We are a young company that sells walking robots to hobbyists and college robotics classes. The first classes are booked, and we need working units in users' hands soon. We want a five-legged walking robot driven by hobby servos. It runs on its own battery and is steered by radio from a phone or laptop. It must walk in any direction without turning first, and stay upright whenever one foot is off the floor. A small camera or sensor, which the user adds, must be able to look to both sides.

Students will block legs, pick the robot up while it is running and ask it for impossible poses. A leg that pushes against an obstacle with all the force it has must not bend. One switch must stop all the legs, and the battery must unplug by hand, without tools. A user with hand tools should be able to change a failed joint drive. The robot is used indoors on dry floors and is stored lying on its belly.

The price is in the middle of the hobby market: cost matters, but not at the expense of joints that wobble. A small sheet-metal workshop will make it. There is no money for injection moulds, and one person assembles every robot.

| Target | Limit |
|---|---|
| Yearly volume | 50 |
| Payload on the turning sensor mount | 50 g |
| Further payload on the body | 200 g |
| Turn of the sensor mount | 180° |
| Mass ready to walk, without payload | 2 kg at most |
| Width with legs spread flat | 700 mm at most |
| Height lying down, without sensor | 80 mm at most |
| Room under the belly when walking | 50 mm at least |
| Walking time on a charge | 30 min |
| Air temperature | up to 30 °C |

---

**What one foot has to carry**

I start with the weight, because it sizes every joint. I allow 1,650 g for the robot and add 250 g of payload: 1.9 kg × 9.81 = 18.6 N. If one of five evenly spaced feet is lifted, balance puts 36% of that on each of its neighbours. The stride makes the feet uneven, so I take 40%, or 7.5 N. Standing on all five, a foot carries 3.7 N.

The other load case is the blocked leg. There the servo's stall torque sets the force, so a stronger servo also needs a stronger leg.

**Three joints a leg**

Two joints, swing and lift, would save five servos of about 65 g each. But a leg that points along the walk must move its foot straight in and out at constant height, and swing and lift alone can't do that. The feet would scrub. So each leg gets a vertical swing axis, a level lift axis and a knee parallel to the lift: fifteen servos, all alike, so that a class needs only one kind of spare for the legs.

I choose a 60 mm stride, with the feet 115 mm out from the swing axes and 95 mm below the lift axes. When a leg points along the walk, its foot is up to 145 mm from its swing axis, which lies 47.5 mm inside the lift axis.

- Lift: at most 7.5 N × 97.5 mm = 0.73 N·m.
- Knee: the foot moves up to 31 mm to either side of the point below the knee, which asks at most 7.5 N × 31 mm = 0.23 N·m. Rising from the belly with the feet 115 mm out asks 3.7 N × 54 mm = 0.20 N·m.
- Swing: it can't push harder than the foot grips. With a friction of 0.8 that is at most 6 N × 145 mm = 0.87 N·m.

A standard-size metal-geared servo with 1.4 N·m of stall torque covers all three. I allow a third of stall, 0.47 N·m, for steady use. The lift can exceed that briefly in each cycle, but its mean load, about 3.7 N × 67.5 mm = 0.25 N·m, stays below it.

**Holding each joint at both ends**

A stalled lift with the leg stretched pushes 1.4 / 0.183 = 7.7 N at the foot, and 1.8 N·m tips the swing joint. On a horn alone, the servo's own closely spaced output bearings would take all of it. I choose servos with a threaded rear boss and put a fork round each one. Horn and rear pivot are then 50 mm apart and see about 35 N each. The pivot is a turned acetal bush, clamped to the boss by an M4 stud and nut, and the fork's 7 mm reamed hole turns on it.

The hip link needs two forks at right angles. Two U-brackets screwed back to back would double the web and add screws. One cross-shaped blank does it with four folds. It is 2 mm 5052-H32, which takes a 2 mm inside bend.

In the thigh, both servos lie tail to tail with outputs facing opposite ways, so their tail lugs overlap. That fixes the thigh at 2 × 35 = 70 mm. Lugs set end to end would need 76 mm and a longer lever at the lift. A milled 6061 post joins the lugs.

The shin is also folded from 2 mm 5052. A stalled knee pushes 1.4 / 0.113 = 12.4 N at the foot. At the 13 mm hole, about 10.3 mm of width is left: 12.4 × 57 / (10.3 × 2² / 6) = 103 MPa, against a yield of about 190. Sheet of 1.5 mm would see 183 MPa, which leaves no margin for the higher torque on a full pack. A moulded rubber cap is glued to the tip; a simple two-part compression mould for 250 caps a year is still to be quoted.

**A body that leaves the forks free**

Clamping the hip servos between two plates would put metal where the fork cheeks swing. Instead, one 2 mm 6061 main plate has five arms, and the servos hang through windows by their lugs. Their screws go into M3 threads in the plate.

The swing axes are 78 mm from the centre, so the servos' inner ends stand at 47.7 mm. That leaves room for a 90 mm control board below the plate, and for two 18650 cells above it, between 20 mm posts. On the top plate, the pack would take the room for the user's payload.

The top plate is 2 mm sheet too. It carries the rocker switch, and on a tongue a 9 g micro servo that turns the sensor through 180°. Its axis is vertical, so the sensor's weight asks no torque of it. Five spare 2.6 mm holes can take a payload bracket.

Both plates are laser-cut, so most changes cost only a new file. The cell tray has troughs, a pocket, sleeves and wire channels in one piece. Printing it in nylon powder suits fifty a year, and a small lead clamp is printed with it. Foam pads hold the cells without rattle.

**Power and leads**

A stalled leg servo draws 7.4 V / 3.7 Ω = 2 A, so all fifteen ask for 30 A. The rocker is rated at 3 A. It therefore only works the gates of two MOSFETs, which cut every drive. Two 12 A main fuses, 24 A together, stay below the pack plug's 30 A, and each leg servo has a resettable fuse. With every leg stalled, I expect the drop in pack and fuses to hold the current to about 24 A, or 27 A on a full pack; the main fuses are soldered, so they must be sized to bear that, and tested. The pack plug stands out between the rear legs, where a hand can pull it. A Bluetooth module is soldered under the board.

The servo sockets face down, so legs can be unplugged with the body closed. Lift and knee leads pass an 18 mm hole in the hip link's web, are tied there and hang in loops beside the hip servo, which give slack for the swing. The controller stops the swing at ±60°, which keeps the legs beside the tongue off the sensor servo's lead.

**Assembly and repair**

Posts, tray and standoffs go on the main plate first, then the hip servos, each with its lead ahead of it. Hip links slide over their servos, thighs into the links and shins over the knee servos, and each joint is closed by its pivot and horn screws. The board follows, then the pack, and the top plate last. The remaining plugs go in from the open sides.

Horns are pressed on at a set pulse: 1,500 µs for swing and lift, 2,222 µs for the knee, whose travel runs from +25° to −155°. Spline and holes leave steps of 3.6°, and the controller stores the remainder.

A knee servo comes out once its shin is off, a lift servo with its leg. A hip servo also needs the top plate off, because that covers its inner lug screws. Some cable ties must be cut and renewed.

**Check against the brief**

- Payload, 50 g and 200 g: met on peak torque, at 0.73 of 1.4 N·m. Lift servo heating over a full charge is to be tested.
- Upright on four feet: met. The nearest edge of support is 60 mm from the centre at mid-stance; stride and sensor take about 9 mm off.
- Sensor turn: met, 180°.
- Mass: 1,650 g estimated, of which the leg servos are 980 g; to be weighed.
- Width: met, 616 mm across the circle round the feet. Height lying: met, 70 mm.
- Belly room: met, 95 − 30 = 65 mm.
- Walking time: 18.5 Wh / 30 W = 37 min; to be tested. At a steady 5 A it is only just 30 min with new cells, and the pack would have to grow.
- Any direction: met; the stride asks ±15° of the swing's ±60°.
- Blocked leg: missed. The shin holds a stalled knee, at 103 MPa, but with the body held down and the foot 85 mm from the swing axis, a stalled lift pushes 1.4 / 0.0375 = 37 N, 35 mm beside the 13 mm hole: about 190 MPa, its yield. The blade needs smaller holes or thicker sheet. The hip link's web and folds and the main plate's arms are to be tested with a stalled lift, also with the leg bent and the body held down, where the foot pushes harder than 7.7 N.
- Changing a servo with hand tools: met, if the spare comes with its lead cut to length and its plug fitted; the robot's own board gives the pulse that sets its horn.
- Wobble: not shown. The pivot's 0.08 mm of play over 50 mm gives 0.4 mm at a stretched foot; the servo's gear play has to be measured.
- Picked up while running: the legs walk on, as nothing senses it; a grip clear of the forks has to be worked out.
- One switch, and a pack unplugged by hand: met. Replacing the pack means unscrewing the top plate.
- Air at 30 °C: the servo fuses should hold to about 35 °C; to be tested.
- Price: not costed. The fifteen servos will weigh most. Quotes must settle it before release, and the delivery date for the first classes.

These weak spots stay open. A stalled servo's 2 A is barely over its fuse's 1.95 A trip current, so a blocked leg may heat for tens of seconds, and perhaps without end once the servo gets less than 1.95 A × 3.7 Ω = 7.2 V. It should be switched off at once, but a class won't always do that, and a hot servo can burn a hand. The control board must therefore measure each leg servo's current, across a 0.05 Ω resistor; that isn't in the model yet. A fully loaded lift takes a mean of 2 A × 0.73 / 1.4 = 1.04 A for a moment in each cycle. A stalled servo takes about 24 A / 15 × 6.6 / 7.4 = 1.4 A even with every leg stalled on a nearly empty pack, and more when it stalls alone. When the mean stays above 1.2 A for one second, the controller is to stop that servo's pulses and set the other feet down. The servo then stays limp until the rocker has been switched off and on. No robot goes to a class or a hobbyist until tests show that a blocked leg switches itself off, on a full pack and on a nearly empty one, that a leg held just under the limit doesn't get hot enough to burn a hand, and that a fully loaded lift still walks. There are no brakes, so the robot sinks when power is cut, perhaps onto a hand; the buyer has yet to say whether a class can live with that. Two neighbouring legs swung fully toward each other would cross, so the controller must hold the sum of those two swings to 72°; so far it only limits each to ±60°. Outstretched legs are then parallel at worst, with their middles at least 2 × 78 × sin 36° × sin 66° = 84 mm apart, and each is 60 mm wide. Feet drawn in under a lifted body could still meet, and under a thigh turned straight down a folded shin strikes its hip link; the gait software must prevent both. The lug threads are only 2 mm deep, so those screws get 0.15 N·m and no more.

design.py (build123d, millimetres) builds the pieces and their assembly, and ends with product, the parts list, where each made piece names the folder of its shop programs. Its other words: bodies: what moves as one, the first standing still; joins: how the copies of a body hold; joints: a tree, each at 0 in the pose drawn; cables: drawn only; order: each copy with the way it comes from, and how far; show: about six seconds of the product at work; carries: the load of its use; yearly: how many are made in a year; spec: the ratings, loads, sizes and flows of such a product; drives: what moves each axis; tools: tool points with their payload; balances: it walks, flies, swims or balances. Part 1 of 2:

FILE: design.py
"""A five-legged servo walking robot: three like servo joints a leg, and a sensor servo on the top plate."""
import math

from build123d import *


# ---- Axes
LEGS = ("front", "right", "rear right", "rear left", "left")
LEG_STEP = 360 / len(LEGS)
LEG_ANGLES = [LEG_STEP * (k - 0.5) for k in range(len(LEGS))]  # from the tongue
POST_ANGLES = [LEG_STEP * k for k in range(len(LEGS))]
TONGUE_ANGLE = -54
HIP_RADIUS = 78  # centre to swing axis
HIP_LENGTH = 47.5  # swing axis to lift axis
THIGH_LENGTH = 70  # lift axis to knee axis
AXIS_HEIGHT = 30  # lift axes over the floor; the robot lies on its five lower pivot studs
SWING_POSE = (-2, 4, -1, 0, 0)
LIFT_POSE = (0.5, -1.5, 3.5, 0, 0.5)
KNEE_POSE = (-12, -4.5, -11, -6, -10.5)
SWING_RANGE = (-60, 60)  # the controller's limit within the servo's 180; beyond it a leg closes on its neighbour or the pan servo's lead
SERVO_TRAVEL, SERVO_PULSES = 180, (500, 2500)  # microseconds; a longer pulse is taken to turn the horn clockwise
KNEE_CENTRE = -65  # the shin's angle with its servo centred; a centred swing is radial, a centred lift level
LIFT_RANGE = (-SERVO_TRAVEL / 2, SERVO_TRAVEL / 2)
KNEE_RANGE = (KNEE_CENTRE - SERVO_TRAVEL / 2, KNEE_CENTRE + SERVO_TRAVEL / 2)
CENTRE_PULSE = sum(SERVO_PULSES) // 2
KNEE_FIT_PULSE = round(CENTRE_PULSE - KNEE_CENTRE * (SERVO_PULSES[1] - SERVO_PULSES[0]) / SERVO_TRAVEL)  # 2222: the shin is straight
PAN_RANGE = (-90, 90)

# ---- Leg servo: standard size, origin on the output axis midway between the fork's cheeks, tail toward -x
SERVO_NOSE, SERVO_TAIL, SERVO_W = 10.2, -30.3, 20.5
SERVO_TOP, SERVO_BOTTOM, SERVO_CORNER = 19.5, -20.5, 1.2
SERVO_SLOPE = (8.3, 4.7)  # the gear cover's sloping tail: run and drop
SERVO_LABEL = (4.5, 11)
SERVO_PANEL, SERVO_PANEL_X, SERVO_RELIEF = (13, 12), -17.5, 0.3  # sunk panel in the rear cover
SERVO_CROWN_R = 13.5  # round step in the gear cover, over the output gear
SERVO_COLLAR_D, SERVO_COLLAR_H = 13.5, 1
SERVO_HUMP_END, SERVO_HUMP_W, SERVO_HUMP_H = -20, 3.5, 0.7
SERVO_BOSS_D, SERVO_BOSS_H = 13, 1.7  # rear pivot boss
SERVO_SCREW_IN, SERVO_SCREW_D = 3, 3.8  # sunk case screws at the rear corners
SEAMS, SEAL_H, SEAL_W = (7.4, -12.9), 0.8, 0.7
LUG_Z, LUG_T, LUG_W, LUG_PAST = 8, 3, 19, 3
LUG_X, LUG_Y, LUG_HOLE, LUG_SLOT = (-THIGH_LENGTH / 2, 14.5), 5, 4.4, 2.4
GUSSET_T, GUSSET_H = 1.6, 2.6
GROMMET_Z, GROMMET = -16, (2.6, 4.6, 3.6)
SPLINE_D, SPLINE_TEETH, SPLINE_FOOT, SPLINE_TOP = 5.9, 25, 15, 23  # 25-tooth servo spline
SPLINE_TAP_DEPTH, BOSS_TAP_DEPTH = 7, 9
HORN_D, HORN_T, HORN_HUB_D, HORN_HUB_Z = 22, 3, 9, 19.8
HORN_CIRCLE, HORN_SCREWS = 16, 4
SERVO_STALL, SERVO_SPEED = 1.4, 300  # N m at 7.4 V, degrees a second

# ---- Forks of hip link and shin
SHEET, BEND_R = 2, 2
FORK_IN = 24  # half the room between the cheeks
FORK_OUT = FORK_IN + SHEET
FORK_FLAT = FORK_IN - BEND_R
CHEEK_R = 12.5
HORN_OPENING, HORN_SCREW_HOLE = 7.6, 2.4
PIVOT_HOLE, PIVOT_MOUTH = 7, 7.6  # reamed H7 and countersunk
WEB_X = (HIP_LENGTH - SHEET) / 2
WEB_HOLE, WEB_HOLE_CHAMFER = 18, 0.5  # for two leads; countersunk from both sides
WEB_TIE_HOLE, WEB_TIE_Y, WEB_TIE_Z = 3, 5, -12.5  # for the tie that holds both leads to the web

# ---- Rear pivot
BUSH_PLAY, BUSH_BORE, BUSH_CHAMFER = 0.08, 4.1, 0.3
BUSH_FLANGE_D, BUSH_FLANGE_T = 8.2, 1
BUSH_FLOAT = 0.4  # between cheek and flange: more than the 0.3 that a fold strays
BUSH_LENGTH = FORK_OUT + BUSH_FLOAT + SERVO_BOTTOM - SERVO_BOSS_H
STUD_LENGTH = 16  # two diameters of it are in the servo's boss

# ---- Thigh post: one block between the tail lugs of the lift and knee servos
POST_T, POST_W, POST_LENGTH, POST_CORNER = 7, 17, 2 * LUG_Z, 1.5
PILOT_D, PILOT_LENGTH, PILOT_CHAMFER = LUG_HOLE - 0.1, LUG_T - 0.2, 0.3  # fills the hole in the servo's lug
POST_TAP_DEPTH = 9
EYE_W, EYE_Y, EYE_HOLE = 5, 12, 3.5  # the eye for the knee lead's tie stands out under both servos
EYE_END = EYE_Y + POST_T / 2

# ---- Shin: origin on the knee axis; stations are measured along the sheet
SHIN_TOP = 22.5
EAR_STRAIGHT, EAR_END = 3, 20  # the ear's front edge rises so far, then flares to here
KNEE_MARK = 1.2  # a nick in the horn ear's rim: it points along the servo's rib when the servo is centred
BLADE_START, BLADE_R, BLADE_ANGLE = 26, 135, 22
BLADE_EDGE = [(23.5, FORK_FLAT), (32, 18.1), (40, 15.3), (51, 12.5), (64, 10.2), (79, 8.1), (94, 6.5), (107, 5.5)]
OVAL_AT, OVAL = 4, (21, 36)
BLADE_HOLES = [(32.5, 20), (55.5, 13), (71, 9), (84, 6)]
TANG_LENGTH, TANG_ROOT, TANG_TIP = 8.5, 10, 7.8  # inside the cap
CAP_WALL, CAP_END, CAP_EDGE = 1, 1.3, 0.8

# ---- Body: x toward the tongue
PLATE_T = 2
M3_CLEAR = 3.4
LUG_SPACER_H, SPACER_D, SPACER_BORE = 2, 6, 3.2
SPACER_BARREL_D, SPACER_BARREL_H = 4.5, 2.5  # tight in the slit hole of the servo's lug
MAIN_Z = AXIS_HEIGHT + LUG_Z - LUG_SPACER_H - PLATE_T
ARM_END, ARM_R, ARM_TAPER, BAY_R = 98, 18.5, 5, 24
WINDOW_PLAY, WINDOW_CORNER = 0.25, 0.8
LEAD_NOTCHES = ((2.9, 5.2), (7, 4.2))  # reach and width: they let the servo's grommet pass, and its lead in a bend
TIE_NOTCH, TIE_X = (3, 14.2), -1  # width and reach
WELL, WELL_R = (16, 36), 3  # locates the cell tray
BODY_POST_RADIUS, BODY_POST_H, BODY_POST_AF = 42.3, 20, 5.5
TOP_Z = MAIN_Z + PLATE_T + BODY_POST_H
TOP_R, TOP_FLAT, TOP_CORNER = 50, 46, 12
TONGUE_END, TONGUE_R, TONGUE_TAPER, TONGUE_FILLET = 86.5, 12, 12, 30
SLOT_FROM, SLOT_TO, SLOT_W, SLOTS = 19.3, 33.3, 2.6, 10
SPARE_HOLE = 2.6

# ---- Pan servo: micro size, origin on its axis under the lugs
PAN_X, PAN_HORN_ANGLE = 73.5, 45
PAN_L, PAN_W, PAN_NOSE = 22.8, 12, 6.3
PAN_UP, PAN_DOWN, PAN_COLLAR_D, PAN_COLLAR_H = 5.5, 14, 11, 2.2
PAN_LUGS, PAN_LUG_T, PAN_PITCH, PAN_SIDE_HOLES, PAN_HOLE = 33, 2.5, 27.8, 3.2, 1.6
PAN_MID = PAN_NOSE - PAN_L / 2
PAN_SPLINE_D, PAN_SPLINE_TEETH, PAN_SPLINE_TOP, PAN_SCREW_SEAT = 4.8, 21, 9.8, 10.5
PAN_HUB_D, PAN_HORN_TOP, PAN_HORN_T, PAN_REACH, PAN_ARM_W = 7.6, 12, 1.5, 12.8, 5.8
PAN_ARM_HOLES, PAN_ARM_HOLE = (6.5, 8.5, 10.5), 1  # a micro horn's holes for a sensor bracket's 1.4 tapping screws
PAN_LABEL, PAN_LABEL_X = (5, 9), -12.5
PAN_LEAD_Z = -11
PAN_LEAD_NOTCH = (2.4, 6.4)  # reach and width: it lets the lead pass, folded along the case
PAN_SCREW_HOLE, PAN_HORN_SCREW, PAN_HORN_SCREW_HEAD = 2.2, 6, (3.6, 1.3)  # the head lies under the horn's face
PAN_LUG_SCREW = PLATE_T + PAN_LUG_T  # from below and flush: the lug gives 1.25 diameters of thread

# ---- Rocker switch, 15 x 10.5
SWITCH_RIM, SWITCH_CUT = (15, 10.5, 1.5), (13.7, 8.5)
SWITCH_DEPTH, SWITCH_TILT = 10.5, 11
SWITCH_TABS, SWITCH_TAB = (0, 5), (0.8, 2.8, 6)

# ---- Cells and their tray
CELL_D, CELL_L, CELL_X = 18.6, 67.5, 17  # a flat-top 18650, 65.3 at most, with its welded tags, their solder and its sleeve
POLE_CAP = 1  # an insulating cap covers each pole and its tag
TROUGH_D, TROUGH_L = 19.4, 70.3  # takes a cell up to 19 x 70; the pads clamp a shorter one
GUARD, GUARD_X = (4, 38, 18), -30  # the pack's protection circuit in its sleeve
POCKET_PLAY, POCKET_FLOOR, POCKET_H = 0.2, 1, 18  # the protection circuit is a push fit in its pocket
GUARD_PAD = (4, 34, 1.5)  # foam that presses it to the pocket's floor, squeezed by a third
SLEEVE_BORE, SLEEVE_D, SLEEVE_H = 7.2, 9.4, 19.6  # insulates each of the two posts that the pack's wires pass
PLUS_Z, MINUS_Z, MINUS_Y, MINUS_CLIP = 11.5, 15, -38, 4  # the cells' wires over the main plate, and the clip of the long one
CLAMP_AT, CLAMP_H, CLAMP_GROOVE = (48, 11), 7.5, (6, 2.2)  # seat of the pack's lead; its groove is a fifth shallower than the wires
CLAMP_PITCH, CLAMP_W, CLAMP_T, CLAMP_PILOT, CLAMP_HOLE = 11, 5.6, 3, 1.7, 2.5  # the bar that closes it, on two 2.2 tapping screws
TRAY_FRAME, TRAY_WINGS, TRAY_SPINE = (56, 73.2, 1.6, 9), (56, 54, 6, 1.5), (28, 73.2, 8, 1.5)  # width, length, height, corner
TRAY_PLAY, TRAY_WALL, TRAY_LEAD_IN = 0.4, 1.4, 0.4
TRAY_SCREW_Y, TRAY_PILOT, TRAY_SCREW_HOLE = 24, 2.3, 3.2
CELL_Z = MAIN_Z + PLATE_T + BODY_POST_H / 2
PAD = (8, 56, 1)  # foam under and over each cell, squeezed by a third

# ---- Control board and what plugs into it
BOARD_R, BOARD_T, BOARD_FILLET = 45, 1.6, 3
BOARD_HOLES, BOARD_HOLE, BOARD_EAR = (53, 75), 3.2, 4
BOARD_GAP, BOARD_SCREW = 8, 5
BOARD_Z = MAIN_Z - BOARD_GAP - BOARD_T
PIN_PITCH, PIN, PIN_TAIL, PIN_HOLE = 2.54, 0.64, 3, 1  # 2.54 mm pin grid
CONTACT_GRIP = 0.05  # a plug's spring contact closes so far on its pin
XH_PITCH, XH_OFFSET = 2.5, 0.525  # JST XH connector; its pins stand off its middle
SOCKET_END, SOCKET_W, SOCKET_H, SOCKET_FLOOR = 2.45, 5.75, 7, 2.05
PLUG_END, PLUG_W, PLUG_H, PLUG_RIM, PLUG_KEY, PLUG_LEAD_IN = 1.6, 4.1, 7.75, 0.8, (0.8, 0.7), 0.3
SOCKET_RADIUS, SOCKET_STEP = 22, 7.2  # three sockets face each leg
PAN_SOCKET, SENSOR_SOCKET = (37, -6.5, 90), (37, 7, 90)  # x, y, and the angle of the row of pins
SWITCH_BAY, SWITCH_SOCKET_AT = LEG_STEP, (38, 7)
XT60, XT60_PITCH, XT60_PIN, XT60_TAIL, XT60_HOLE = (15.5, 8.2), 7.2, 3.5, 2.5, 2.7  # XT60 connector
XT60_BACK, XT60_MOUTH, XT60_IN, XT60_OUT = 1.85, 16.35, 7.5, 12  # from its solder pins; the plug's nose and grip
XT60_FEET, XT60_FOOT = (13.5, 6), (0.6, 1.7)
POWER_BAY, POWER_RADIUS = 2 * LEG_STEP, 31.2  # the pack's plug stands out between the rear legs
RADIO, RADIO_X, RADIO_H, RADIO_WAYS = (27, 15, 1.6), 11.5, 8.5, 4

# ---- Leads and ties
WIRE_D, WIRE_PITCH = 1.2, 1.27  # 22 AWG
CELL_WIRE_D, CELL_WIRE_PITCH = 2.7, 3  # 14 AWG in silicone, for all servos at stall
TIE_W, TIE_T, TIE_HEAD, TIE_LOOP = 2.5, 1, (4.7, 5, 3.6), 4.6
TIE_Y, TIE_LOOP_Y = 13, 13.8
LOOP_LOW = (8, 21, -16.5)  # a tie shapes each lead's loop beside the hip servo here; it rides on the limp lead, and is drawn with the hip
CLIP_BASE, CLIP_FINGER, CLIP_AT = (10, 10, 1.2), (6, 1), (1, -6)  # holds the knee lead under its servo's nose; at the servo's x and z

ON_FLOOR = (Align.CENTER, Align.CENTER, Align.MIN)
HANGING = (Align.CENTER, Align.CENTER, Align.MAX)
OVER = Rot(180, 0, 0)


def polar(radius, angle):
    return radius * math.cos(math.radians(angle)), radius * math.sin(math.radians(angle))


def turned(angles):
    return Locations(*[Rot(0, 0, a) for a in angles])


# ================================================================ Made pieces
def finger(end, radius, taper):
    """An arm along +x from the centre, narrowing by taper a side to a round end."""
    centre = end - radius
    dx, half = polar(radius, 90 - taper)
    root = half + (centre + dx) * math.tan(math.radians(taper))
    with BuildSketch(mode=Mode.PRIVATE) as arm:
        with BuildLine():
            Polyline((centre + dx, half), (0, root), (0, -root), (centre + dx, -half))
            ThreePointArc((centre + dx, -half), (end, 0), (centre + dx, half))
        make_face()
    return arm.sketch


def servo_window():
    """The opening for a hip servo, about its axis, with notches for grommet, lead and cable ties."""
    with BuildSketch(mode=Mode.PRIVATE) as window:
        with Locations(((SERVO_NOSE + SERVO_TAIL) / 2, 0)):
            RectangleRounded(SERVO_NOSE - SERVO_TAIL + 2 * WINDOW_PLAY, SERVO_W + 2 * WINDOW_PLAY, WINDOW_CORNER)
        with Locations((SERVO_NOSE, 0)):
            for reach, width in LEAD_NOTCHES:
                RectangleRounded(2 * reach, width, WINDOW_CORNER)
        with Locations((TIE_X, 0)):
            RectangleRounded(TIE_NOTCH[0], 2 * TIE_NOTCH[1], WINDOW_CORNER)
    return window.sketch


LUG_HOLES = [(x, y) for x in LUG_X for y in (-LUG_Y, LUG_Y)]
BOARD_SCREWS = [(i * BOARD_HOLES[0] / 2, j * BOARD_HOLES[1] / 2) for i in (-1, 1) for j in (-1, 1)]
TRAY_SCREWS = [(0, -TRAY_SCREW_Y), (0, TRAY_SCREW_Y)]
BODY_POSTS = [polar(BODY_POST_RADIUS, a) for a in POST_ANGLES]
PAN_LUG_X = [PAN_MID + side * PAN_PITCH / 2 for side in (-1, 1)]
PAN_SCREWS = [(x, y) for x in PAN_LUG_X for y in (-PAN_SIDE_HOLES, PAN_SIDE_HOLES)]
LUG_SCREWS = [tuple((Rot(0, 0, a) * Pos(HIP_RADIUS + x, y)).position)[:2] for a in LEG_ANGLES for x, y in LUG_HOLES]


def main_plate_face():
    arm, window = finger(ARM_END, ARM_R, ARM_TAPER), servo_window()
    with BuildSketch(mode=Mode.PRIVATE) as face:
        with turned(LEG_ANGLES):
            add(arm)
        fillet(face.vertices().sort_by_distance((0, 0, 0))[: len(LEGS)], BAY_R)
        with PolarLocations(HIP_RADIUS, len(LEGS), LEG_ANGLES[0]):
            add(window, mode=Mode.SUBTRACT)
        with Locations(*BODY_POSTS, *BOARD_SCREWS):
            Circle(M3_CLEAR / 2, mode=Mode.SUBTRACT)
        with Locations(*TRAY_SCREWS):
            Circle(TRAY_SCREW_HOLE / 2, mode=Mode.SUBTRACT)
        RectangleRounded(*WELL, WELL_R, mode=Mode.SUBTRACT)
    return face.sketch


def make_main_plate():
    with BuildPart() as plate:
        extrude(main_plate_face(), PLATE_T)
        with Locations(*LUG_SCREWS):  # tapped M3 for the lugs of a standard servo
            Hole(3 / 2)
    return plate.part


def top_plate_face():
    tongue = finger(TONGUE_END, TONGUE_R, TONGUE_TAPER)
    with BuildSketch(mode=Mode.PRIVATE) as face:
        Circle(TOP_R)
        RegularPolygon(TOP_FLAT, len(LEGS), major_radius=False, mode=Mode.INTERSECT)  # a flat toward each leg
        add(tongue)
        fillet([v for v in face.vertices() if abs(math.hypot(v.X, v.Y) - TOP_R) < 0.01], TOP_CORNER)
        fillet([v for v in face.vertices() if TOP_FLAT - TONGUE_R / 2 < v.X < TOP_FLAT], TONGUE_FILLET)
        with PolarLocations((SLOT_FROM + SLOT_TO) / 2, SLOTS):
            Rectangle(SLOT_TO - SLOT_FROM, SLOT_W, mode=Mode.SUBTRACT)
        with Locations(*BODY_POSTS):
            Circle(M3_CLEAR / 2, mode=Mode.SUBTRACT)
        with PolarLocations(BODY_POST_RADIUS, len(LEGS), LEG_ANGLES[0]):
            Circle(SPARE_HOLE / 2, mode=Mode.SUBTRACT)
        Rectangle(*SWITCH_CUT, mode=Mode.SUBTRACT)  # cut-out of a 15 x 10.5 snap-in rocker switch
        with Locations((PAN_X, 0)):  # window and screws of a micro servo
            with Locations((PAN_MID, 0)):
                Rectangle(PAN_L + 2 * WINDOW_PLAY, PAN_W + 2 * WINDOW_PLAY, mode=Mode.SUBTRACT)
                with GridLocations(0, 2 * PAN_SIDE_HOLES, 1, 2):
                    SlotCenterToCenter(PAN_PITCH, PAN_SCREW_HOLE, mode=Mode.SUBTRACT)
            with Locations((PAN_NOSE, 0)):
                Rectangle(2 * PAN_LEAD_NOTCH[0], PAN_LEAD_NOTCH[1], mode=Mode.SUBTRACT)
    return face.sketch


def make_top_plate():
    with BuildPart() as plate:
        extrude(top_plate_face(), PLATE_T)
    return plate.part


def cheek_holes(centre):
    """The holes of a cheek about its axis: the horn's screw circle, and the horn's opening or the pivot's seat."""
    with BuildSketch(mode=Mode.PRIVATE) as holes:
        Circle(centre / 2)
        with PolarLocations(HORN_CIRCLE / 2, HORN_SCREWS):
            Circle(HORN_SCREW_HOLE / 2)
    return holes.sketch


def pivot_mouth():
    """The lead-in of a bush's seat, from the cheek's outer face at z = 0."""
    return Cone(PIVOT_MOUTH / 2, PIVOT_MOUTH / 2 - SHEET, SHEET, align=ON_FLOOR, mode=Mode.PRIVATE)


def web_face():
    """The hip link's web between its four folds."""
    with BuildSketch(mode=Mode.PRIVATE) as web:
        Rectangle(2 * FORK_FLAT, 2 * FORK_FLAT)
        with GridLocations(2 * FORK_FLAT, 2 * FORK_FLAT, 2, 2):
            Circle(FORK_FLAT - CHEEK_R, mode=Mode.SUBTRACT)
    return web.sketch


def web_holes(centre):
    """The hole for the leads, and two for their tie."""
    with BuildSketch(mode=Mode.PRIVATE) as holes:
        Circle(centre / 2)
        with Locations((-WEB_TIE_Y, WEB_TIE_Z), (WEB_TIE_Y, WEB_TIE_Z)):
            Circle(WEB_TIE_HOLE / 2)
    return holes.sketch


def hip_fork():
    """One fork of the hip link: its axis is z, its horn cheek up, its web toward +x."""
    with BuildPart(mode=Mode.PRIVATE) as fork:
        with BuildSketch(Plane.XZ):
            RectangleRounded(2 * (WEB_X + SHEET), 2 * FORK_OUT, BEND_R + SHEET)
            RectangleRounded(2 * WEB_X, 2 * FORK_IN, BEND_R, mode=Mode.SUBTRACT)
            split(bisect_by=Plane.YZ)
            Rectangle(2 * HIP_LENGTH, 2 * FORK_FLAT, mode=Mode.SUBTRACT)
        extrude(amount=CHEEK_R, both=True)
        for z, centre in ((FORK_IN, HORN_OPENING), (-FORK_OUT, PIVOT_HOLE)):
            with Locations((0, 0, z)):
                Cylinder(CHEEK_R, SHEET, align=ON_FLOOR)
            extrude(Pos(0, 0, z) * cheek_holes(centre), SHEET, mode=Mode.SUBTRACT)
        add(Pos(0, 0, -FORK_OUT) * pivot_mouth(), mode=Mode.SUBTRACT)
    return fork.part


FACING_RIGHT = Plane((0, 0, 0), x_dir=(-1, 0, 0), z_dir=(0, -1, 0)).location  # the lift servo in its leg
FACING_LEFT = Plane((0, 0, 0), x_dir=(1, 0, 0), z_dir=(0, 1, 0)).location  # the knee servo


def make_hip_link():
    """One cross-shaped blank: two cheeks fold in round the hip servo, two fold out round the lift servo."""
    fork = hip_fork()
    with BuildPart() as link:
        extrude(Plane.YZ.offset(WEB_X) * (web_face() - web_holes(WEB_HOLE)), SHEET)
        chamfer([e for e in link.edges().filter_by(GeomType.CIRCLE) if abs(e.radius - WEB_HOLE / 2) < 0.01], WEB_HOLE_CHAMFER)
        with Locations(Location(), Pos(HIP_LENGTH, 0, 0) * FACING_RIGHT):
            add(fork)
    return link.part


def blade_at(station):
    """The place in the middle of the shin's sheet at that station: x along it, z out of it."""
    radius = BLADE_R + SHEET / 2
    angle = min(max(math.degrees((station - BLADE_START) / radius), 0), BLADE_ANGLE)
    straight = station - BLADE_START - radius * math.radians(angle)
    return Pos(BLADE_START, 0, SHIN_TOP - SHEET - BLADE_R) * Rot(0, angle, 0) * Pos(straight, 0, radius)


EAR_TOP = SHIN_TOP - SHEET - BEND_R
BLADE_ROOT, BLADE_END = BLADE_EDGE[0][0], BLADE_EDGE[-1][0]


def ear_face():
    """A shin's ear about the knee axis, up to its fold."""
    with BuildSketch(mode=Mode.PRIVATE) as ear:
        with BuildLine():
            Polyline((EAR_END, EAR_TOP), (-CHEEK_R, EAR_TOP), (-CHEEK_R, 0))
            ThreePointArc((-CHEEK_R, 0), (0, -CHEEK_R), (CHEEK_R, 0))
            Line((CHEEK_R, 0), (CHEEK_R, EAR_STRAIGHT))
            TangentArc((CHEEK_R, EAR_STRAIGHT), (EAR_END, EAR_TOP), tangent=(0, 1))
        make_face()
    return ear.sketch


def knee_mark():
    """In the plane of the ear, toward the thigh when the knee stands at its centre."""
    with BuildSketch(mode=Mode.PRIVATE) as mark:
        with PolarLocations(CHEEK_R, 1, 180 - KNEE_CENTRE):
            Rectangle(KNEE_MARK, KNEE_MARK, rotation=45)
    return mark.sketch


def blade_face(edge):
    """The shin's back and blade between the folds, through the points of one edge."""
    with BuildSketch(mode=Mode.PRIVATE) as blade:
        with BuildLine():
            Polyline((-CHEEK_R, 0), (-CHEEK_R, FORK_FLAT), edge[0])
            Spline(*edge)
            Line(edge[-1], (edge[-1][0], 0))
            mirror(about=Plane.XZ)
        make_face()
    return blade.sketch


def tang_face(wall=0, end=0):
    """The tip that the foot cap grips, from x = 0; with wall and end, the cap's own outline."""
    length = TANG_LENGTH + end
    root, tip = TANG_ROOT / 2 + wall, TANG_ROOT / 2 + wall - (TANG_ROOT - TANG_TIP) / 2 * length / TANG_LENGTH
    with BuildSketch(mode=Mode.PRIVATE) as tang:
        Polygon((0, -root), (length, -tip), (length, tip), (0, root), align=None)
    return tang.sketch


def shin_fold():
    """The fold between back and left ear; the blade's edge runs on through it to the ear."""
    axis = Pos(0, FORK_FLAT, EAR_TOP)
    with BuildPart(mode=Mode.PRIVATE) as fold:
        with BuildSketch(Plane.YZ.offset(-CHEEK_R)):
            with Locations((FORK_FLAT, EAR_TOP)):
                Circle(BEND_R + SHEET)
                Circle(BEND_R, mode=Mode.SUBTRACT)
                Rectangle(CHEEK_R, CHEEK_R, align=Align.MIN, mode=Mode.INTERSECT)
        extrude(amount=CHEEK_R + BLADE_START)
        for angle in range(-15, 106, 15):
            with BuildSketch(Plane(axis * Rot(90 - angle, 0, 0))):
                with Locations((BLADE_ROOT + (EAR_END - BLADE_ROOT) * angle / 90, BEND_R / 2)):
                    Rectangle(CHEEK_R, BEND_R + SHEET, align=Align.MIN)
        loft(mode=Mode.SUBTRACT)
    return fold.part


def make_shin():
    fold = shin_fold()
    roll_end = BLADE_START + (BLADE_R + SHEET / 2) * math.radians(BLADE_ANGLE)
    side = lambda station, z: (lambda p: (p.X, p.Z))((blade_at(station) * Pos(0, 0, z)).position)
    plan = [(side(station, 0)[0], half) for station, half in BLADE_EDGE]
    with BuildPart() as shin:
        with BuildSketch(Plane.XZ):
            with BuildLine():
                for z in (-SHEET / 2, SHEET / 2):
                    Line(side(-CHEEK_R, z), side(BLADE_START, z))
                    TangentArc(side(BLADE_START, z), side(roll_end, z), tangent=(1, 0))
                    Line(side(roll_end, z), side(BLADE_END, z))
                for station in (-CHEEK_R, BLADE_END):
                    Line(side(station, -SHEET / 2), side(station, SHEET / 2))
            make_face()
        extrude(amount=FORK_OUT, both=True)
        extrude(blade_face([*plan[:-1], (plan[-1][0] + SHEET / 2, plan[-1][1])]), 2 * SHIN_TOP, both=True, mode=Mode.INTERSECT)
        extrude(blade_at(BLADE_END) * tang_face(), SHEET / 2, both=True)
        with BuildSketch(Plane(blade_at(OVAL_AT))):
            Ellipse(OVAL[0] / 2, OVAL[1] / 2)
        extrude(amount=SHEET, both=True, mode=Mode.SUBTRACT)
        for station, d in BLADE_HOLES:
            with Locations(blade_at(station)):
                Cylinder(d / 2, 3 * SHEET, mode=Mode.SUBTRACT)
        add([fold, fold.mirror(Plane.XZ)])
        for y, centre in ((FORK_OUT, HORN_OPENING), (-FORK_IN, PIVOT_HOLE)):
            extrude(Plane.XZ.offset(-y) * (ear_face() - cheek_holes(centre)), SHEET, dir=(0, -1, 0))
        extrude(Plane.XZ.offset(-FORK_OUT) * knee_mark(), SHEET, dir=(0, -1, 0), mode=Mode.SUBTRACT)
        add(FACING_LEFT * Pos(0, 0, -FORK_OUT) * pivot_mouth(), mode=Mode.SUBTRACT)
    return shin.part


def foot_cap_body():
    with BuildPart(mode=Mode.PRIVATE) as body:
        extrude(tang_face(CAP_WALL, CAP_END), SHEET / 2 + CAP_WALL, both=True)
        fillet([e for e in body.edges() if e.center().X > CAP_WALL], CAP_EDGE)
    return body.part


def make_foot_cap():
    with BuildPart() as cap:
        add(foot_cap_body())
        extrude(tang_face(), SHEET / 2, both=True, mode=Mode.SUBTRACT)
    return cap.part


def make_pivot_bush():
    """Clamped to the servo's rear boss by stud and nut; the cheek turns on it. The flange stands on z = 0."""
    with BuildPart() as bush:
        Cylinder(BUSH_FLANGE_D / 2, BUSH_FLANGE_T, align=ON_FLOOR)
        Cylinder((PIVOT_HOLE - BUSH_PLAY) / 2, BUSH_FLANGE_T + BUSH_LENGTH, align=ON_FLOOR)
        chamfer(bush.edges().group_by(Axis.Z)[-1], BUSH_CHAMFER)
        Hole(BUSH_BORE / 2)
    return bush.part


def make_thigh_post():
    """Each end seats a whole tail lug, with two pilots tapped M3 in the lug's holes; the eye underneath takes the knee lead's tie."""
    half = POST_LENGTH / 2 + PILOT_LENGTH
    with BuildPart() as post:
        with GridLocations(0, 2 * LUG_Y, 1, 2):
            Cylinder(PILOT_D / 2, 2 * half)
        chamfer(post.edges().filter_by(GeomType.CIRCLE), PILOT_CHAMFER)
        with BuildSketch():
            RectangleRounded(POST_T, POST_W, POST_CORNER)
        extrude(amount=POST_LENGTH / 2, both=True)
        with BuildSketch():
            RectangleRounded(POST_T, EYE_END, POST_CORNER, align=(Align.CENTER, Align.MIN))
        extrude(amount=EYE_W / 2, both=True)
        with GridLocations(0, 2 * LUG_Y, 1, 2):
            Hole(2.5 / 2)
            with Locations((0, 0, half), Location((0, 0, -half), (180, 0, 0))):
                Cylinder(3 / 2, POST_TAP_DEPTH, align=HANGING, mode=Mode.SUBTRACT)
        with Locations((0, EYE_Y)):
            Hole(EYE_HOLE / 2)
    return post.part


CLAMP = Rot(0, 0, POWER_BAY) * Pos(*CLAMP_AT)  # on the main plate; x is along the pack's lead
CLAMP_SCREWS = [(0, -CLAMP_PITCH / 2), (0, CLAMP_PITCH / 2)]
CLAMP_REACH = (CLAMP.position.X - GUARD_X) / polar(1, POWER_BAY)[0]  # back along the lead, to the middle of the protection circuit
SLEEVE_X, SLEEVE_Y = polar(BODY_POST_RADIUS, POWER_BAY)
SLEEVES = [(SLEEVE_X, -SLEEVE_Y), (SLEEVE_X, SLEEVE_Y)]


def make_cell_tray():
    """Two open-bottomed troughs with end stops, a deep pocket for the protection circuit, a sleeve round each rear post,
    a clip for the minus wire and a seat for the pack's lead; its lip locates in the main plate"""
    lip = [size - 2 * TRAY_PLAY for size in WELL]
    pocket = [size + 2 * POCKET_PLAY for size in GUARD[:2]]
    groove_z = CLAMP_H - CLAMP_GROOVE[1]
    with BuildPart() as tray:
        for width, length, height, corner in (TRAY_FRAME, TRAY_WINGS, TRAY_SPINE):
            with BuildSketch():
                RectangleRounded(width, length, corner)
            extrude(amount=height)
        with BuildSketch():
            with Locations((GUARD_X, 0)):
                RectangleRounded(*[size + 2 * TRAY_WALL for size in pocket], TRAY_WALL)
            with Locations((0, MINUS_Y)):
                Rectangle(MINUS_CLIP, CELL_WIRE_D + 2 * TRAY_WALL)
        extrude(amount=POCKET_H)
        with Locations(*SLEEVES):
            Cylinder(SLEEVE_D / 2, SLEEVE_H, align=ON_FLOOR)
        with BuildSketch():  # a web ties both sleeves to the trough, and the lead's seat to its sleeve
            with Locations((SLEEVE_X, 0)):
                Rectangle(-CELL_X - SLEEVE_X, 2 * SLEEVE_Y + CLAMP_W, align=(Align.MIN, Align.CENTER))
            with Locations(CLAMP):
                SlotCenterToCenter(CLAMP_PITCH, CLAMP_W, rotation=90)
                Rectangle(CLAMP_REACH, CLAMP_GROOVE[0] + 2 * TRAY_WALL, align=(Align.MAX, Align.CENTER))
                Rectangle(CLAMP_REACH, CLAMP_AT[1] - CLAMP_W / 2, align=Align.MAX)
        extrude(amount=CLAMP_H)
        with BuildSketch():
            RectangleRounded(*lip, WELL_R)
        extrude(amount=-PLATE_T)
        chamfer(tray.edges().group_by(Axis.Z)[0], TRAY_LEAD_IN)
        with BuildSketch():
            RectangleRounded(lip[0] - 2 * TRAY_WALL, lip[1] - 2 * TRAY_WALL, WELL_R - TRAY_WALL)
        extrude(amount=TRAY_SPINE[2], both=True, mode=Mode.SUBTRACT)
        with Locations((GUARD_X, 0, POCKET_FLOOR)):
            Box(*pocket, GUARD[2], align=ON_FLOOR, mode=Mode.SUBTRACT)
        chamfer([e for face in tray.faces().filter_by_position(Axis.Z, POCKET_H, SLEEVE_H) for wire in face.inner_wires() for e in wire.edges()], TRAY_LEAD_IN)
        with Locations(*SLEEVES):
            Hole(SLEEVE_BORE / 2)
            Cone(SLEEVE_BORE / 2 + PILOT_CHAMFER, SLEEVE_BORE / 2, PILOT_CHAMFER, align=ON_FLOOR, mode=Mode.SUBTRACT)
        with Locations((GUARD_X - GUARD[0] / 4, 0, PLUS_Z - CELL_WIRE_PITCH / 2)):  # the cells' wires leave both ends of the pocket
            with GridLocations(0, pocket[1] + TRAY_WALL, 1, 2):
                Box(2 * GUARD[0], TRAY_WALL + 2 * POCKET_PLAY, POCKET_H, align=(Align.MIN, Align.CENTER, Align.MIN), mode=Mode.SUBTRACT)
        with Locations((0, MINUS_Y, MINUS_Z - CELL_WIRE_D / 2)):
            Box(MINUS_CLIP, CELL_WIRE_D, POCKET_H, align=ON_FLOOR, mode=Mode.SUBTRACT)
        with Locations(CLAMP):
            with Locations((-CLAMP_REACH, 0, groove_z)):
                Box(2 * CLAMP_REACH, CLAMP_GROOVE[0], POCKET_H, align=(Align.MIN, Align.CENTER, Align.MIN), mode=Mode.SUBTRACT)
            with Locations(*CLAMP_SCREWS):
                Hole(CLAMP_PILOT / 2)
        with Locations(*[Location((x, 0, BODY_POST_H / 2), (90, 0, 0)) for x in (-CELL_X, CELL_X)]):
            Cylinder(TROUGH_D / 2, TROUGH_L, mode=Mode.SUBTRACT)
            Box(TROUGH_D, BODY_POST_H / 2, TROUGH_L, align=(Align.CENTER, Align.MIN, Align.CENTER), mode=Mode.SUBTRACT)
            Box(PAD[0] + 4 * TRAY_PLAY, BODY_POST_H, TROUGH_L, mode=Mode.SUBTRACT)
        with Locations(*TRAY_SCREWS):
            Hole(TRAY_PILOT / 2)
        with Locations(*LUG_SCREWS):  # clear of the hip servos' washers
            Hole((SPACER_D + TRAY_PLAY) / 2)
    return tray.part


def make_lead_clamp():
    """Screwed down on the tray, it squeezes both wires of the pack's lead in their groove"""
    with BuildPart() as bar:
        with BuildSketch():
            SlotCenterToCenter(CLAMP_PITCH, CLAMP_W, rotation=90)
        extrude(amount=CLAMP_T)
        chamfer(bar.edges().filter_by(Plane.XY), TRAY_LEAD_IN)
        with Locations(*CLAMP_SCREWS):
            Hole(CLAMP_HOLE / 2)
    return bar.part


def foam_pad(width, length, thickness):
    with BuildPart(mode=Mode.PRIVATE) as pad:
        with BuildSketch():
            RectangleRounded(width, length, width / 4)
        extrude(amount=thickness)
    return pad.part


def make_cell_pad():
    with BuildPart() as pad:
        add(foam_pad(*PAD))
    return pad.part


def make_guard_pad():
    with BuildPart() as pad:
        add(foam_pad(*GUARD_PAD))
    return pad.part


def facing(angle, out, across, turn=0):
    """A place on the control board, so far out toward that angle and so far across: x, y, and the angle of its row of pins."""
    return (*tuple((Rot(0, 0, angle) * Pos(out, across)).position)[:2], angle + turn)


LEG_SOCKETS = [facing(a, SOCKET_RADIUS, row * SOCKET_STEP - XH_OFFSET) for a in LEG_ANGLES for row in (0, 1, -1)]
SERVO_SOCKETS = [*LEG_SOCKETS, PAN_SOCKET]
SWITCH_SOCKET = facing(SWITCH_BAY, *SWITCH_SOCKET_AT, 90)
CELL_SOCKET = facing(POWER_BAY, POWER_RADIUS, 0, 90)
RADIO_PINS = (RADIO_X, 0, 90)


def pins_of(socket, ways, pitch=XH_PITCH):
    x, y, angle = socket
    return [(x + dx, y + dy) for dx, dy in (polar((i - (ways - 1) / 2) * pitch, angle) for i in range(ways))]


def board_face():
    """A disc between the five hip servos, with an ear at each screw."""
    with BuildSketch(mode=Mode.PRIVATE) as face:
        Circle(BOARD_R)
        with Locations(*BOARD_SCREWS):
            Circle(BOARD_EAR)
        fillet([v for v in face.vertices() if abs(math.hypot(v.X, v.Y) - BOARD_R) < 0.01 and abs(v.Y) > BOARD_EAR], BOARD_FILLET)
    return face.sketch


def make_control_board():
    """The bare board; its sockets hang underneath"""
    with BuildPart() as board:
        with BuildSketch():
            add(board_face())
            with Locations(*BOARD_SCREWS):
                Circle(BOARD_HOLE / 2, mode=Mode.SUBTRACT)
            with Locations(*[p for s in SERVO_SOCKETS for p in pins_of(s, 3)], *pins_of(SWITCH_SOCKET, 2), *pins_of(SENSOR_SOCKET, 4), *pins_of(RADIO_PINS, RADIO_WAYS, PIN_PITCH)):
                Circle(PIN_HOLE / 2, mode=Mode.SUBTRACT)
            with Locations(*pins_of(CELL_SOCKET, 2, XT60_PITCH)):
                Circle(XT60_HOLE / 2, mode=Mode.SUBTRACT)
            with Locations(*pins_of(facing(POWER_BAY, POWER_RADIUS + XT60_FEET[1], 0, 90), 2, XT60_FEET[0])):
                SlotOverall(XT60_FOOT[1], XT60_FOOT[0], rotation=POWER_BAY, mode=Mode.SUBTRACT)
        extrude(amount=BOARD_T)
    return board.part


# ================================================================ Bought units
def servo_section(inset=0):
    with BuildSketch(mode=Mode.PRIVATE) as section:
        with Locations(((SERVO_NOSE + SERVO_TAIL) / 2, 0)):
            RectangleRounded(SERVO_NOSE - SERVO_TAIL - 2 * inset, SERVO_W - 2 * inset, SERVO_CORNER - inset)
    return section.sketch


def make_servo_seal():
    with BuildPart() as seal:
        extrude(servo_section() - servo_section(SEAL_W), SEAL_H / 2, both=True)
    return seal.part


def make_servo_case():
    """Gear cover, middle case and rear cover; motor, four metal gear stages, ball bearings, potentiometer and driver are inside."""
    seal, (run, drop) = make_servo_seal(), SERVO_SLOPE
    slope = Location((SERVO_TAIL + run / 2, 0, SERVO_TOP - drop / 2), (0, -math.degrees(math.atan2(drop, run)), 0))
    ends = (LUG_X[0] - LUG_PAST, LUG_X[1] + LUG_PAST)
    corners = [(x, y * (SERVO_W / 2 - SERVO_SCREW_IN), SERVO_BOTTOM) for x in (SERVO_TAIL + SERVO_SCREW_IN, SERVO_NOSE - SERVO_SCREW_IN) for y in (-1, 1)]
    with BuildPart() as case:
        extrude(Pos(0, 0, SERVO_BOTTOM) * servo_section(), SERVO_TOP - SERVO_BOTTOM)
        chamfer(case.edges().group_by(Axis.Z)[0] + case.edges().group_by(Axis.Z)[-1], 0.4)
        with Locations(slope):
            Box(2 * run, 2 * SERVO_W, drop, align=ON_FLOOR, mode=Mode.SUBTRACT)
            Box(*SERVO_LABEL, 0.5, mode=Mode.SUBTRACT)
        with Locations(*[(0, 0, z) for z in SEAMS]):
            add(seal, mode=Mode.SUBTRACT)
        with BuildSketch(Plane.XY.offset(LUG_Z)):  # lugs of a standard servo, with open holes
            with Locations((sum(ends) / 2, 0)):
                RectangleRounded(ends[1] - ends[0], LUG_W, SERVO_CORNER)
            with Locations(*LUG_HOLES):
                Circle(LUG_HOLE / 2, mode=Mode.SUBTRACT)
            with Locations(*[(x, y) for x in ends for y in (-LUG_Y, LUG_Y)]):
                Rectangle(2 * LUG_PAST, LUG_SLOT, mode=Mode.SUBTRACT)
        extrude(amount=LUG_T)
        with BuildSketch(Plane.XZ):
            foot = LUG_Z + LUG_T
            Polygon((ends[0] + 1, foot), (ends[1] - 1, foot), (SERVO_NOSE, foot + GUSSET_H), (SERVO_TAIL, foot + GUSSET_H), align=None)
        extrude(amount=GUSSET_T / 2, both=True)
        with BuildSketch(Plane.XY.offset(SERVO_TOP)):
            with Locations((SERVO_HUMP_END / 2, 0)):
                SlotOverall(-SERVO_HUMP_END, SERVO_HUMP_W)
        extrude(amount=SERVO_HUMP_H)
        with BuildSketch(Plane.XY.offset(SERVO_TOP)):
            Circle(SERVO_CROWN_R)
            add(servo_section(SEAL_W), mode=Mode.INTERSECT)
        extrude(amount=SERVO_RELIEF)
        with BuildSketch(Plane.XY.offset(SERVO_BOTTOM)):
            with Locations((SERVO_PANEL_X, 0)):
                RectangleRounded(*SERVO_PANEL, SERVO_CORNER)
        extrude(amount=SERVO_RELIEF, mode=Mode.SUBTRACT)
        with Locations((0, 0, SERVO_TOP)):
            Cylinder(SERVO_COLLAR_D / 2, SERVO_COLLAR_H, align=ON_FLOOR)
            Cylinder(HORN_HUB_D / 2 + 0.3, SERVO_COLLAR_H, align=ON_FLOOR, mode=Mode.SUBTRACT)
            Cylinder(SPLINE_D / 2 + 0.05, SERVO_TOP - SPLINE_FOOT, align=HANGING, mode=Mode.SUBTRACT)
        with Locations((0, 0, SERVO_BOTTOM - SERVO_BOSS_H)):
            Cone(SERVO_BOSS_D / 2 - 0.7, SERVO_BOSS_D / 2, SERVO_BOSS_H, align=ON_FLOOR)
            Cylinder(4 / 2, BOSS_TAP_DEPTH, align=ON_FLOOR, mode=Mode.SUBTRACT)
        with Locations(*corners):
            Cylinder(SERVO_SCREW_D / 2, 1, align=ON_FLOOR, mode=Mode.SUBTRACT)
            for angle in (0, 90):
                Box(2.2, 0.5, 1.8, rotation=(0, 0, angle), align=ON_FLOOR, mode=Mode.SUBTRACT)
        with Locations((SERVO_NOSE + GROMMET[0] / 2, 0, GROMMET_Z)):
            Box(*GROMMET)
    return case.part


def spline_face(d, teeth):
    with BuildSketch(mode=Mode.PRIVATE) as face:
        Polygon(*[polar(d / 2 - 0.3 * (i % 2), 180 * i / teeth) for i in range(2 * teeth)], align=None)
    return face.sketch


def make_servo_output():
    with BuildPart() as output:
        with Locations((0, 0, SPLINE_FOOT)):
            Cylinder(SPLINE_D / 2, HORN_HUB_Z - SPLINE_FOOT, align=ON_FLOOR)
        extrude(Pos(0, 0, HORN_HUB_Z) * spline_face(SPLINE_D - 0.1, SPLINE_TEETH), SPLINE_TOP - HORN_HUB_Z)
        with Locations((0, 0, SPLINE_TOP)):
            Hole(3 / 2, SPLINE_TAP_DEPTH)
    return output.part


def make_servo_horn():
    with BuildPart() as horn:
        with Locations((0, 0, FORK_IN)):
            Cylinder(HORN_D / 2, HORN_T, align=HANGING)
            chamfer(horn.edges().filter_by(GeomType.CIRCLE), 0.4)
            Cylinder(HORN_HUB_D / 2, FORK_IN - HORN_HUB_Z, align=HANGING)
            Hole(3.2 / 2)
            with PolarLocations(HORN_CIRCLE / 2, HORN_SCREWS):
                Hole(2 / 2)
        extrude(Pos(0, 0, HORN_HUB_Z) * spline_face(SPLINE_D - 0.1, SPLINE_TEETH), SPLINE_TOP - HORN_HUB_Z, mode=Mode.SUBTRACT)
    return horn.part


def make_pan_case():
    with BuildPart() as case:
        with BuildSketch(Plane.XY.offset(-PAN_DOWN)):
            with Locations((PAN_MID, 0)):
                RectangleRounded(PAN_L, PAN_W, 0.8)
        extrude(amount=PAN_DOWN + PAN_UP)
        with BuildSketch():
            with Locations((PAN_MID, 0)):
                RectangleRounded(PAN_LUGS, PAN_W, 1.5)
            with Locations(*[(x, y) for x in PAN_LUG_X for y in (-PAN_SIDE_HOLES, 0, PAN_SIDE_HOLES)]):
                Circle(PAN_HOLE / 2, mode=Mode.SUBTRACT)
        extrude(amount=PAN_LUG_T)
        with BuildSketch(Plane.XY.offset(PAN_UP)):
            Circle(PAN_COLLAR_D / 2)
            with Locations((-PAN_COLLAR_D / 2, 0)):
                Circle(PAN_COLLAR_D / 4)
        extrude(amount=PAN_COLLAR_H)
        with Locations((PAN_LABEL_X, 0, PAN_UP)):
            Box(*PAN_LABEL, SERVO_RELIEF, align=HANGING, mode=Mode.SUBTRACT)
        with Locations((0, 0, PAN_UP + PAN_COLLAR_H)):
            Hole(PAN_SPLINE_D / 2 + 0.05, PAN_UP)
    return case.part


PAN_HUB_Z = PAN_UP + PAN_COLLAR_H + 0.3


def make_pan_output():
    with BuildPart() as output:
        with Locations((0, 0, PAN_COLLAR_H)):
            Cylinder(PAN_SPLINE_D / 2, PAN_HUB_Z - PAN_COLLAR_H, align=ON_FLOOR)
        extrude(Pos(0, 0, PAN_HUB_Z) * spline_face(PAN_SPLINE_D - 0.1, PAN_SPLINE_TEETH), PAN_SPLINE_TOP - PAN_HUB_Z)
        with Locations((0, 0, PAN_SPLINE_TOP)):
            Hole(PAN_HOLE / 2, PAN_HORN_SCREW + 0.5)
    return output.part


def make_pan_horn():
    with BuildPart() as horn:
        with BuildSketch(Plane.XY.offset(PAN_HORN_TOP)):
            SlotOverall(2 * PAN_REACH, PAN_ARM_W)
            SlotOverall(2 * PAN_REACH, PAN_ARM_W, rotation=90)
        extrude(amount=-PAN_HORN_T)
        with Locations((0, 0, PAN_HORN_TOP)):
            Cylinder(PAN_HUB_D / 2, PAN_HORN_TOP - PAN_HUB_Z, align=HANGING)
            CounterBoreHole(PAN_SCREW_HOLE / 2, PAN_SPLINE_D / 2, PAN_HORN_TOP - PAN_SCREW_SEAT)
            for radius in PAN_ARM_HOLES:
                with PolarLocations(radius, 4):
                    Hole(PAN_ARM_HOLE / 2)
        extrude(Pos(0, 0, PAN_HUB_Z) * spline_face(PAN_SPLINE_D - 0.1, PAN_SPLINE_TEETH), PAN_SPLINE_TOP - PAN_HUB_Z, mode=Mode.SUBTRACT)
    return horn.part


def make_switch_housing():
    (length, width, rim), end = SWITCH_RIM, SWITCH_CUT[0] / 2 - 0.2
    with BuildPart() as housing:
        Box(length, width, rim, align=ON_FLOOR)
        fillet(housing.edges().filter_by(Axis.Z), 0.6)
        chamfer(housing.faces().sort_by(Axis.Z)[-1].edges(), 0.4)
        Box(2 * end, SWITCH_CUT[1] - 0.3, SWITCH_DEPTH, align=HANGING)
        with BuildSketch(Plane.XZ):  # snap wedges
            Polygon((end, -PLATE_T + 0.1), (end, -0.65 * SWITCH_DEPTH), (end + 0.7, -PLATE_T - 0.4), align=None)
            mirror(about=Plane.YZ)
        extrude(amount=SWITCH_CUT[1] / 4, both=True)
        with Locations((0, 0, -4)):
            Box(SWITCH_CUT[0] - 2.5, SWITCH_CUT[1] - 1.7, length, align=ON_FLOOR, mode=Mode.SUBTRACT)
        with Locations(Location((0, 0, rim / 2), (90, 0, 0))):
            Cylinder(0.65, SWITCH_CUT[1] - 0.8, mode=Mode.SUBTRACT)
        with Locations(*[(x, 0, -SWITCH_DEPTH) for x in SWITCH_TABS]):
            Box(*SWITCH_TAB, align=HANGING)
    return housing.part

def make_switch_rocker():
    """About its pivot, level."""
    reach, dip = SWITCH_CUT[0] / 2 - 1.4, SWITCH_RIM[2] / 2 + 0.3
    top = dip + reach * math.tan(math.radians(SWITCH_TILT))
    with BuildPart() as rocker:
        with BuildSketch(Plane.XZ):
            Circle(reach)
            Polygon((0, dip), (-reach, top), (-reach, -2), (reach, -2), (reach, top), align=None, mode=Mode.INTERSECT)
        extrude(amount=SWITCH_CUT[1] / 2 - 1, both=True)
        Cylinder(0.6, SWITCH_CUT[1] - 0.9, rotation=(90, 0, 0))
    return rocker.part


def make_cell():
    with BuildPart() as cell:
        Cylinder(CELL_D / 2, CELL_L)
    return cell.part


def make_pole_cap():
    with BuildPart() as cap:
        Cylinder(CELL_D / 2, POLE_CAP, align=ON_FLOOR)
        chamfer(cap.edges().group_by(Axis.Z)[-1], TRAY_LEAD_IN)
    return cap.part


def make_cell_guard():
    with BuildPart() as guard:
        Box(*GUARD, align=ON_FLOOR)
        fillet(guard.edges().filter_by(Axis.Y), 1)
    return guard.part


def plug_face(ways, play=0):
    """A JST XH housing about its pins, with a key rib at each end of one side."""
    span = (ways - 1) * XH_PITCH
    with BuildSketch(mode=Mode.PRIVATE) as face:
        with Locations((0, -XH_OFFSET)):
            Rectangle(span + 2 * (PLUG_END + play), PLUG_W + 2 * play)
        with Locations(*[(x, PLUG_W / 2 - XH_OFFSET) for x in (-span / 2, span / 2)]):
            Rectangle(PLUG_KEY[0] + 2 * play, 2 * (PLUG_KEY[1] + 2 * play))
    return face.sketch


def make_socket(ways):
    """A shrouded, keyed header; it stands on the board at z = 0."""
    with BuildPart() as socket:
        with Locations((0, -XH_OFFSET)):
            Box((ways - 1) * XH_PITCH + 2 * SOCKET_END, SOCKET_W, SOCKET_H, align=ON_FLOOR)
        extrude(Pos(0, 0, SOCKET_FLOOR) * plug_face(ways, 0.1), SOCKET_H, mode=Mode.SUBTRACT)
        with Locations((0, 0, -PIN_TAIL)):
            with GridLocations(XH_PITCH, 0, ways, 1):
                Box(PIN, PIN, PIN_TAIL + SOCKET_H - 1, align=ON_FLOOR)
    return socket.part


def make_plug(ways):
    with BuildPart() as plug:
        extrude(plug_face(ways), PLUG_H)
        chamfer(plug.edges().group_by(Axis.Z)[0], PLUG_LEAD_IN)
        with Locations((0, -XH_OFFSET, PLUG_H)):
            Box((ways - 1) * XH_PITCH + 2 * (PLUG_END + PLUG_RIM), PLUG_W + 2 * PLUG_RIM, PLUG_RIM, align=HANGING)
        with GridLocations(XH_PITCH, 0, ways, 1):
            Box(PIN, PIN - CONTACT_GRIP, SOCKET_H - SOCKET_FLOOR, align=ON_FLOOR, mode=Mode.SUBTRACT)
    return plug.part


def xt60_face(inset=0):
    """Square at the plus pole and bevelled at the minus pole, which keys it."""
    with BuildSketch(mode=Mode.PRIVATE) as face:
        Rectangle(XT60[0] - 2 * inset, XT60[1] - 2 * inset)
        chamfer(face.vertices().group_by(Axis.X)[0], 2.5 - inset / 2)
    return face.sketch


XT60_SEAT = Pos(0, XT60_MOUTH, XT60[1] / 2) * Rot(-90, 0, 0)  # the socket's mouth; z points out of it


def make_cell_socket():
    """It lies on the board at z = 0, about its two solder pins, with its mouth toward +y."""
    with BuildPart() as socket:
        extrude(XT60_SEAT * xt60_face(), XT60_BACK - XT60_MOUTH)
        Box(XT60_PITCH + 2 * XT60_BACK, 2 * XT60_BACK, XT60[1] - 2, align=ON_FLOOR)
        extrude(XT60_SEAT * xt60_face(0.8), -XT60_IN, mode=Mode.SUBTRACT)
        with Locations(XT60_SEAT * Pos(0, 0, -1)):
            with GridLocations(XT60_PITCH, 0, 2, 1):
                Cylinder(XT60_PIN / 2, XT60_IN, align=HANGING)
        with GridLocations(XT60_PITCH, 0, 2, 1):
            Cylinder(XT60_TAIL / 2, PIN_TAIL, align=HANGING)
        with Locations((0, XT60_FEET[1], -PIN_TAIL)):
            with GridLocations(XT60_FEET[0], 0, 2, 1):
                Box(XT60_FOOT[0] - 0.2, XT60_FOOT[1] - 0.4, PIN_TAIL + XT60[1] / 2, align=ON_FLOOR)
    return socket.part


def make_cell_plug():
    with BuildPart() as plug:
        extrude(xt60_face(), XT60_OUT)
        extrude(xt60_face(0.85), -XT60_IN)
        chamfer(plug.edges().group_by(Axis.Z)[0], PLUG_LEAD_IN)
        with GridLocations(XT60_PITCH, 0, 2, 1):
            Cylinder((XT60_PIN - CONTACT_GRIP) / 2, XT60_IN, align=HANGING, mode=Mode.SUBTRACT)
        with Locations(*[(0, 0, XT60_OUT * i / 5) for i in range(1, 5)]):  # finger grooves
            with GridLocations(XT60[0], 0, 2, 1):
                Box(1, XT60[1], 1, mode=Mode.SUBTRACT)
    return plug.part


def make_radio():
    """Carrier board, radio and its tall header, which stands on the control board at z = 0; the antenna is toward -y."""
    length, width, thick = RADIO
    with BuildPart() as radio:
        Box(RADIO_WAYS * PIN_PITCH, PIN_PITCH, RADIO_H, align=ON_FLOOR)
        with GridLocations(PIN_PITCH, 0, RADIO_WAYS, 1):
            Box(PIN, PIN, PIN_TAIL, align=HANGING)
        with Locations((0, -RADIO_X, RADIO_H)):
            Box(width, length, thick, align=ON_FLOOR)
            with Locations((0, -2, thick)):
                Box(width - 2, length - 7, 0.8, align=ON_FLOOR)
                Box(5, 5, 1.7, align=ON_FLOOR)
    return radio.part


def tie_head():
    with BuildPart(mode=Mode.PRIVATE) as head:
        Box(*TIE_HEAD, align=ON_FLOOR)
        fillet(head.edges().filter_by(Axis.Z), 1)
        fillet(head.edges().group_by(Axis.Z)[-1], 0.4)
    return head.part


def make_arm_tie():
    """Its head stands on the arm at z = 0; its loop passes the notch and holds a lead under the arm."""
    head, centre = tie_head(), (TIE_LOOP_Y - TIE_Y, -PLATE_T - TIE_T - TIE_LOOP / 2)
    with BuildPart() as tie:
        add(head)
        with BuildSketch(Plane.YZ):
            Rectangle(2 * TIE_T, PLATE_T + 2 * TIE_T, align=(Align.CENTER, Align.MAX))
            with Locations(centre):
                Circle(TIE_LOOP / 2 + TIE_T)
                Circle(TIE_LOOP / 2, mode=Mode.SUBTRACT)
        extrude(amount=TIE_W / 2, both=True)
    return tie.part


def closed_tie(width, height):
    """A tie drawn round that section, which hangs from z = 0 in the XZ plane; the head is underneath."""
    head = tie_head()
    with BuildPart(mode=Mode.PRIVATE) as tie:
        with BuildSketch(Plane.XZ):
            with Locations((0, -height / 2)):
                RectangleRounded(width + 2 * TIE_T, height + 2 * TIE_T, TIE_T)
                Rectangle(width, height, mode=Mode.SUBTRACT)
        extrude(amount=TIE_W / 2, both=True)
        with Locations(Location((0, 0, -height), (180, 0, 0))):
            add(head)
    return tie.part


def strap_seat(hole):
    """How far from a round hole's centre a tie's strap comes to bear."""
    return math.sqrt(hole**2 - TIE_W**2) / 2


def make_thigh_tie():
    """Through the thigh post's eye, and round the knee lead under it"""
    with BuildPart() as tie:
        add(closed_tie(EYE_W, EYE_END + WIRE_D - EYE_Y - strap_seat(EYE_HOLE)))
    return tie.part


def make_hip_tie():
    """Through the two holes in the hip link's web, and round both leads on its inner face; its head is on the outer face."""
    with BuildPart() as tie:
        add(closed_tie(2 * (WEB_TIE_Y - strap_seat(WEB_TIE_HOLE)), SHEET + WIRE_PITCH))
    return tie.part


def make_loop_tie():
    with BuildPart() as tie:
        add(closed_tie(WIRE_PITCH, 3 * WIRE_PITCH))
    return tie.part


def make_lead_clip():
    """Stuck on at z = 0. The lead runs along x, and is pushed in from +y under the finger, which is drawn as it sits on it"""
    (_, width, base), (length, finger) = CLIP_BASE, CLIP_FINGER
    with BuildPart() as clip:
        with BuildSketch():
            RectangleRounded(*CLIP_BASE[:2], finger)
        extrude(amount=base)
        with BuildSketch(Plane.YZ):
            with Locations((0, base)):
                Rectangle(width - 3 * finger, WIRE_D + finger, align=(Align.CENTER, Align.MIN))
                with Locations((-2 * WIRE_D, 0)):
                    Rectangle(width, WIRE_D, align=Align.MIN, mode=Mode.SUBTRACT)
                with Locations((2.5 * WIRE_D, WIRE_D)):
                    Circle(finger / 2)
        extrude(amount=length / 2, both=True)
    return clip.part


# ================================================================ Fasteners
def make_pan_screw(d, length, head_d, head_h):
    """Pan head with a cross recess."""
    with BuildPart() as screw:
        Cylinder(head_d / 2, head_h, align=ON_FLOOR)
        fillet(screw.edges().group_by(Axis.Z)[-1], 0.55 * head_h)
        Cylinder(d / 2, length, align=HANGING)
        with Locations((0, 0, head_h)):
            for angle in (0, 90):
                Box(head_d / 2, d / 4, 0.6 * head_h, rotation=(0, 0, angle), align=HANGING, mode=Mode.SUBTRACT)
    return screw.part


def make_flange_screw(length):
    """ISO 7380-2 M3: button head with a collar and a 2 mm socket."""
    with BuildPart() as screw:
        with BuildSketch(Plane.XZ):
            with BuildLine():
                Polyline((1.3, 1.65), (0, 1.65), (0, -length), (1.5, -length), (1.5, 0), (3.45, 0), (3.45, 0.6), (2.6, 0.6))
                RadiusArc((2.6, 0.6), (1.3, 1.65), -3)
            make_face()
        revolve(axis=Axis.Z)
        with BuildSketch(Plane.XY.offset(1.65)):
            RegularPolygon(1, 6, major_radius=False)
        extrude(amount=-1.1, mode=Mode.SUBTRACT)
    return screw.part


def make_pivot_stud():
    with BuildPart() as stud:
        Cylinder(4 / 2, STUD_LENGTH, align=HANGING)
        chamfer(stud.edges().filter_by(GeomType.CIRCLE), 0.4)
        with BuildSketch():
            RegularPolygon(1, 6, major_radius=False)
        extrude(amount=-2.5, mode=Mode.SUBTRACT)
    return stud.part


def make_nut(d, across_flats, height):
    with BuildPart() as nut:
        Cylinder(across_flats * 0.58, height, align=ON_FLOOR)
        chamfer(nut.edges().filter_by(GeomType.CIRCLE), across_flats * 0.07)
        with BuildSketch():
            RegularPolygon(across_flats / 2, 6, major_radius=False)
        extrude(amount=height, mode=Mode.INTERSECT)
        Hole(d / 2)
    return nut.part
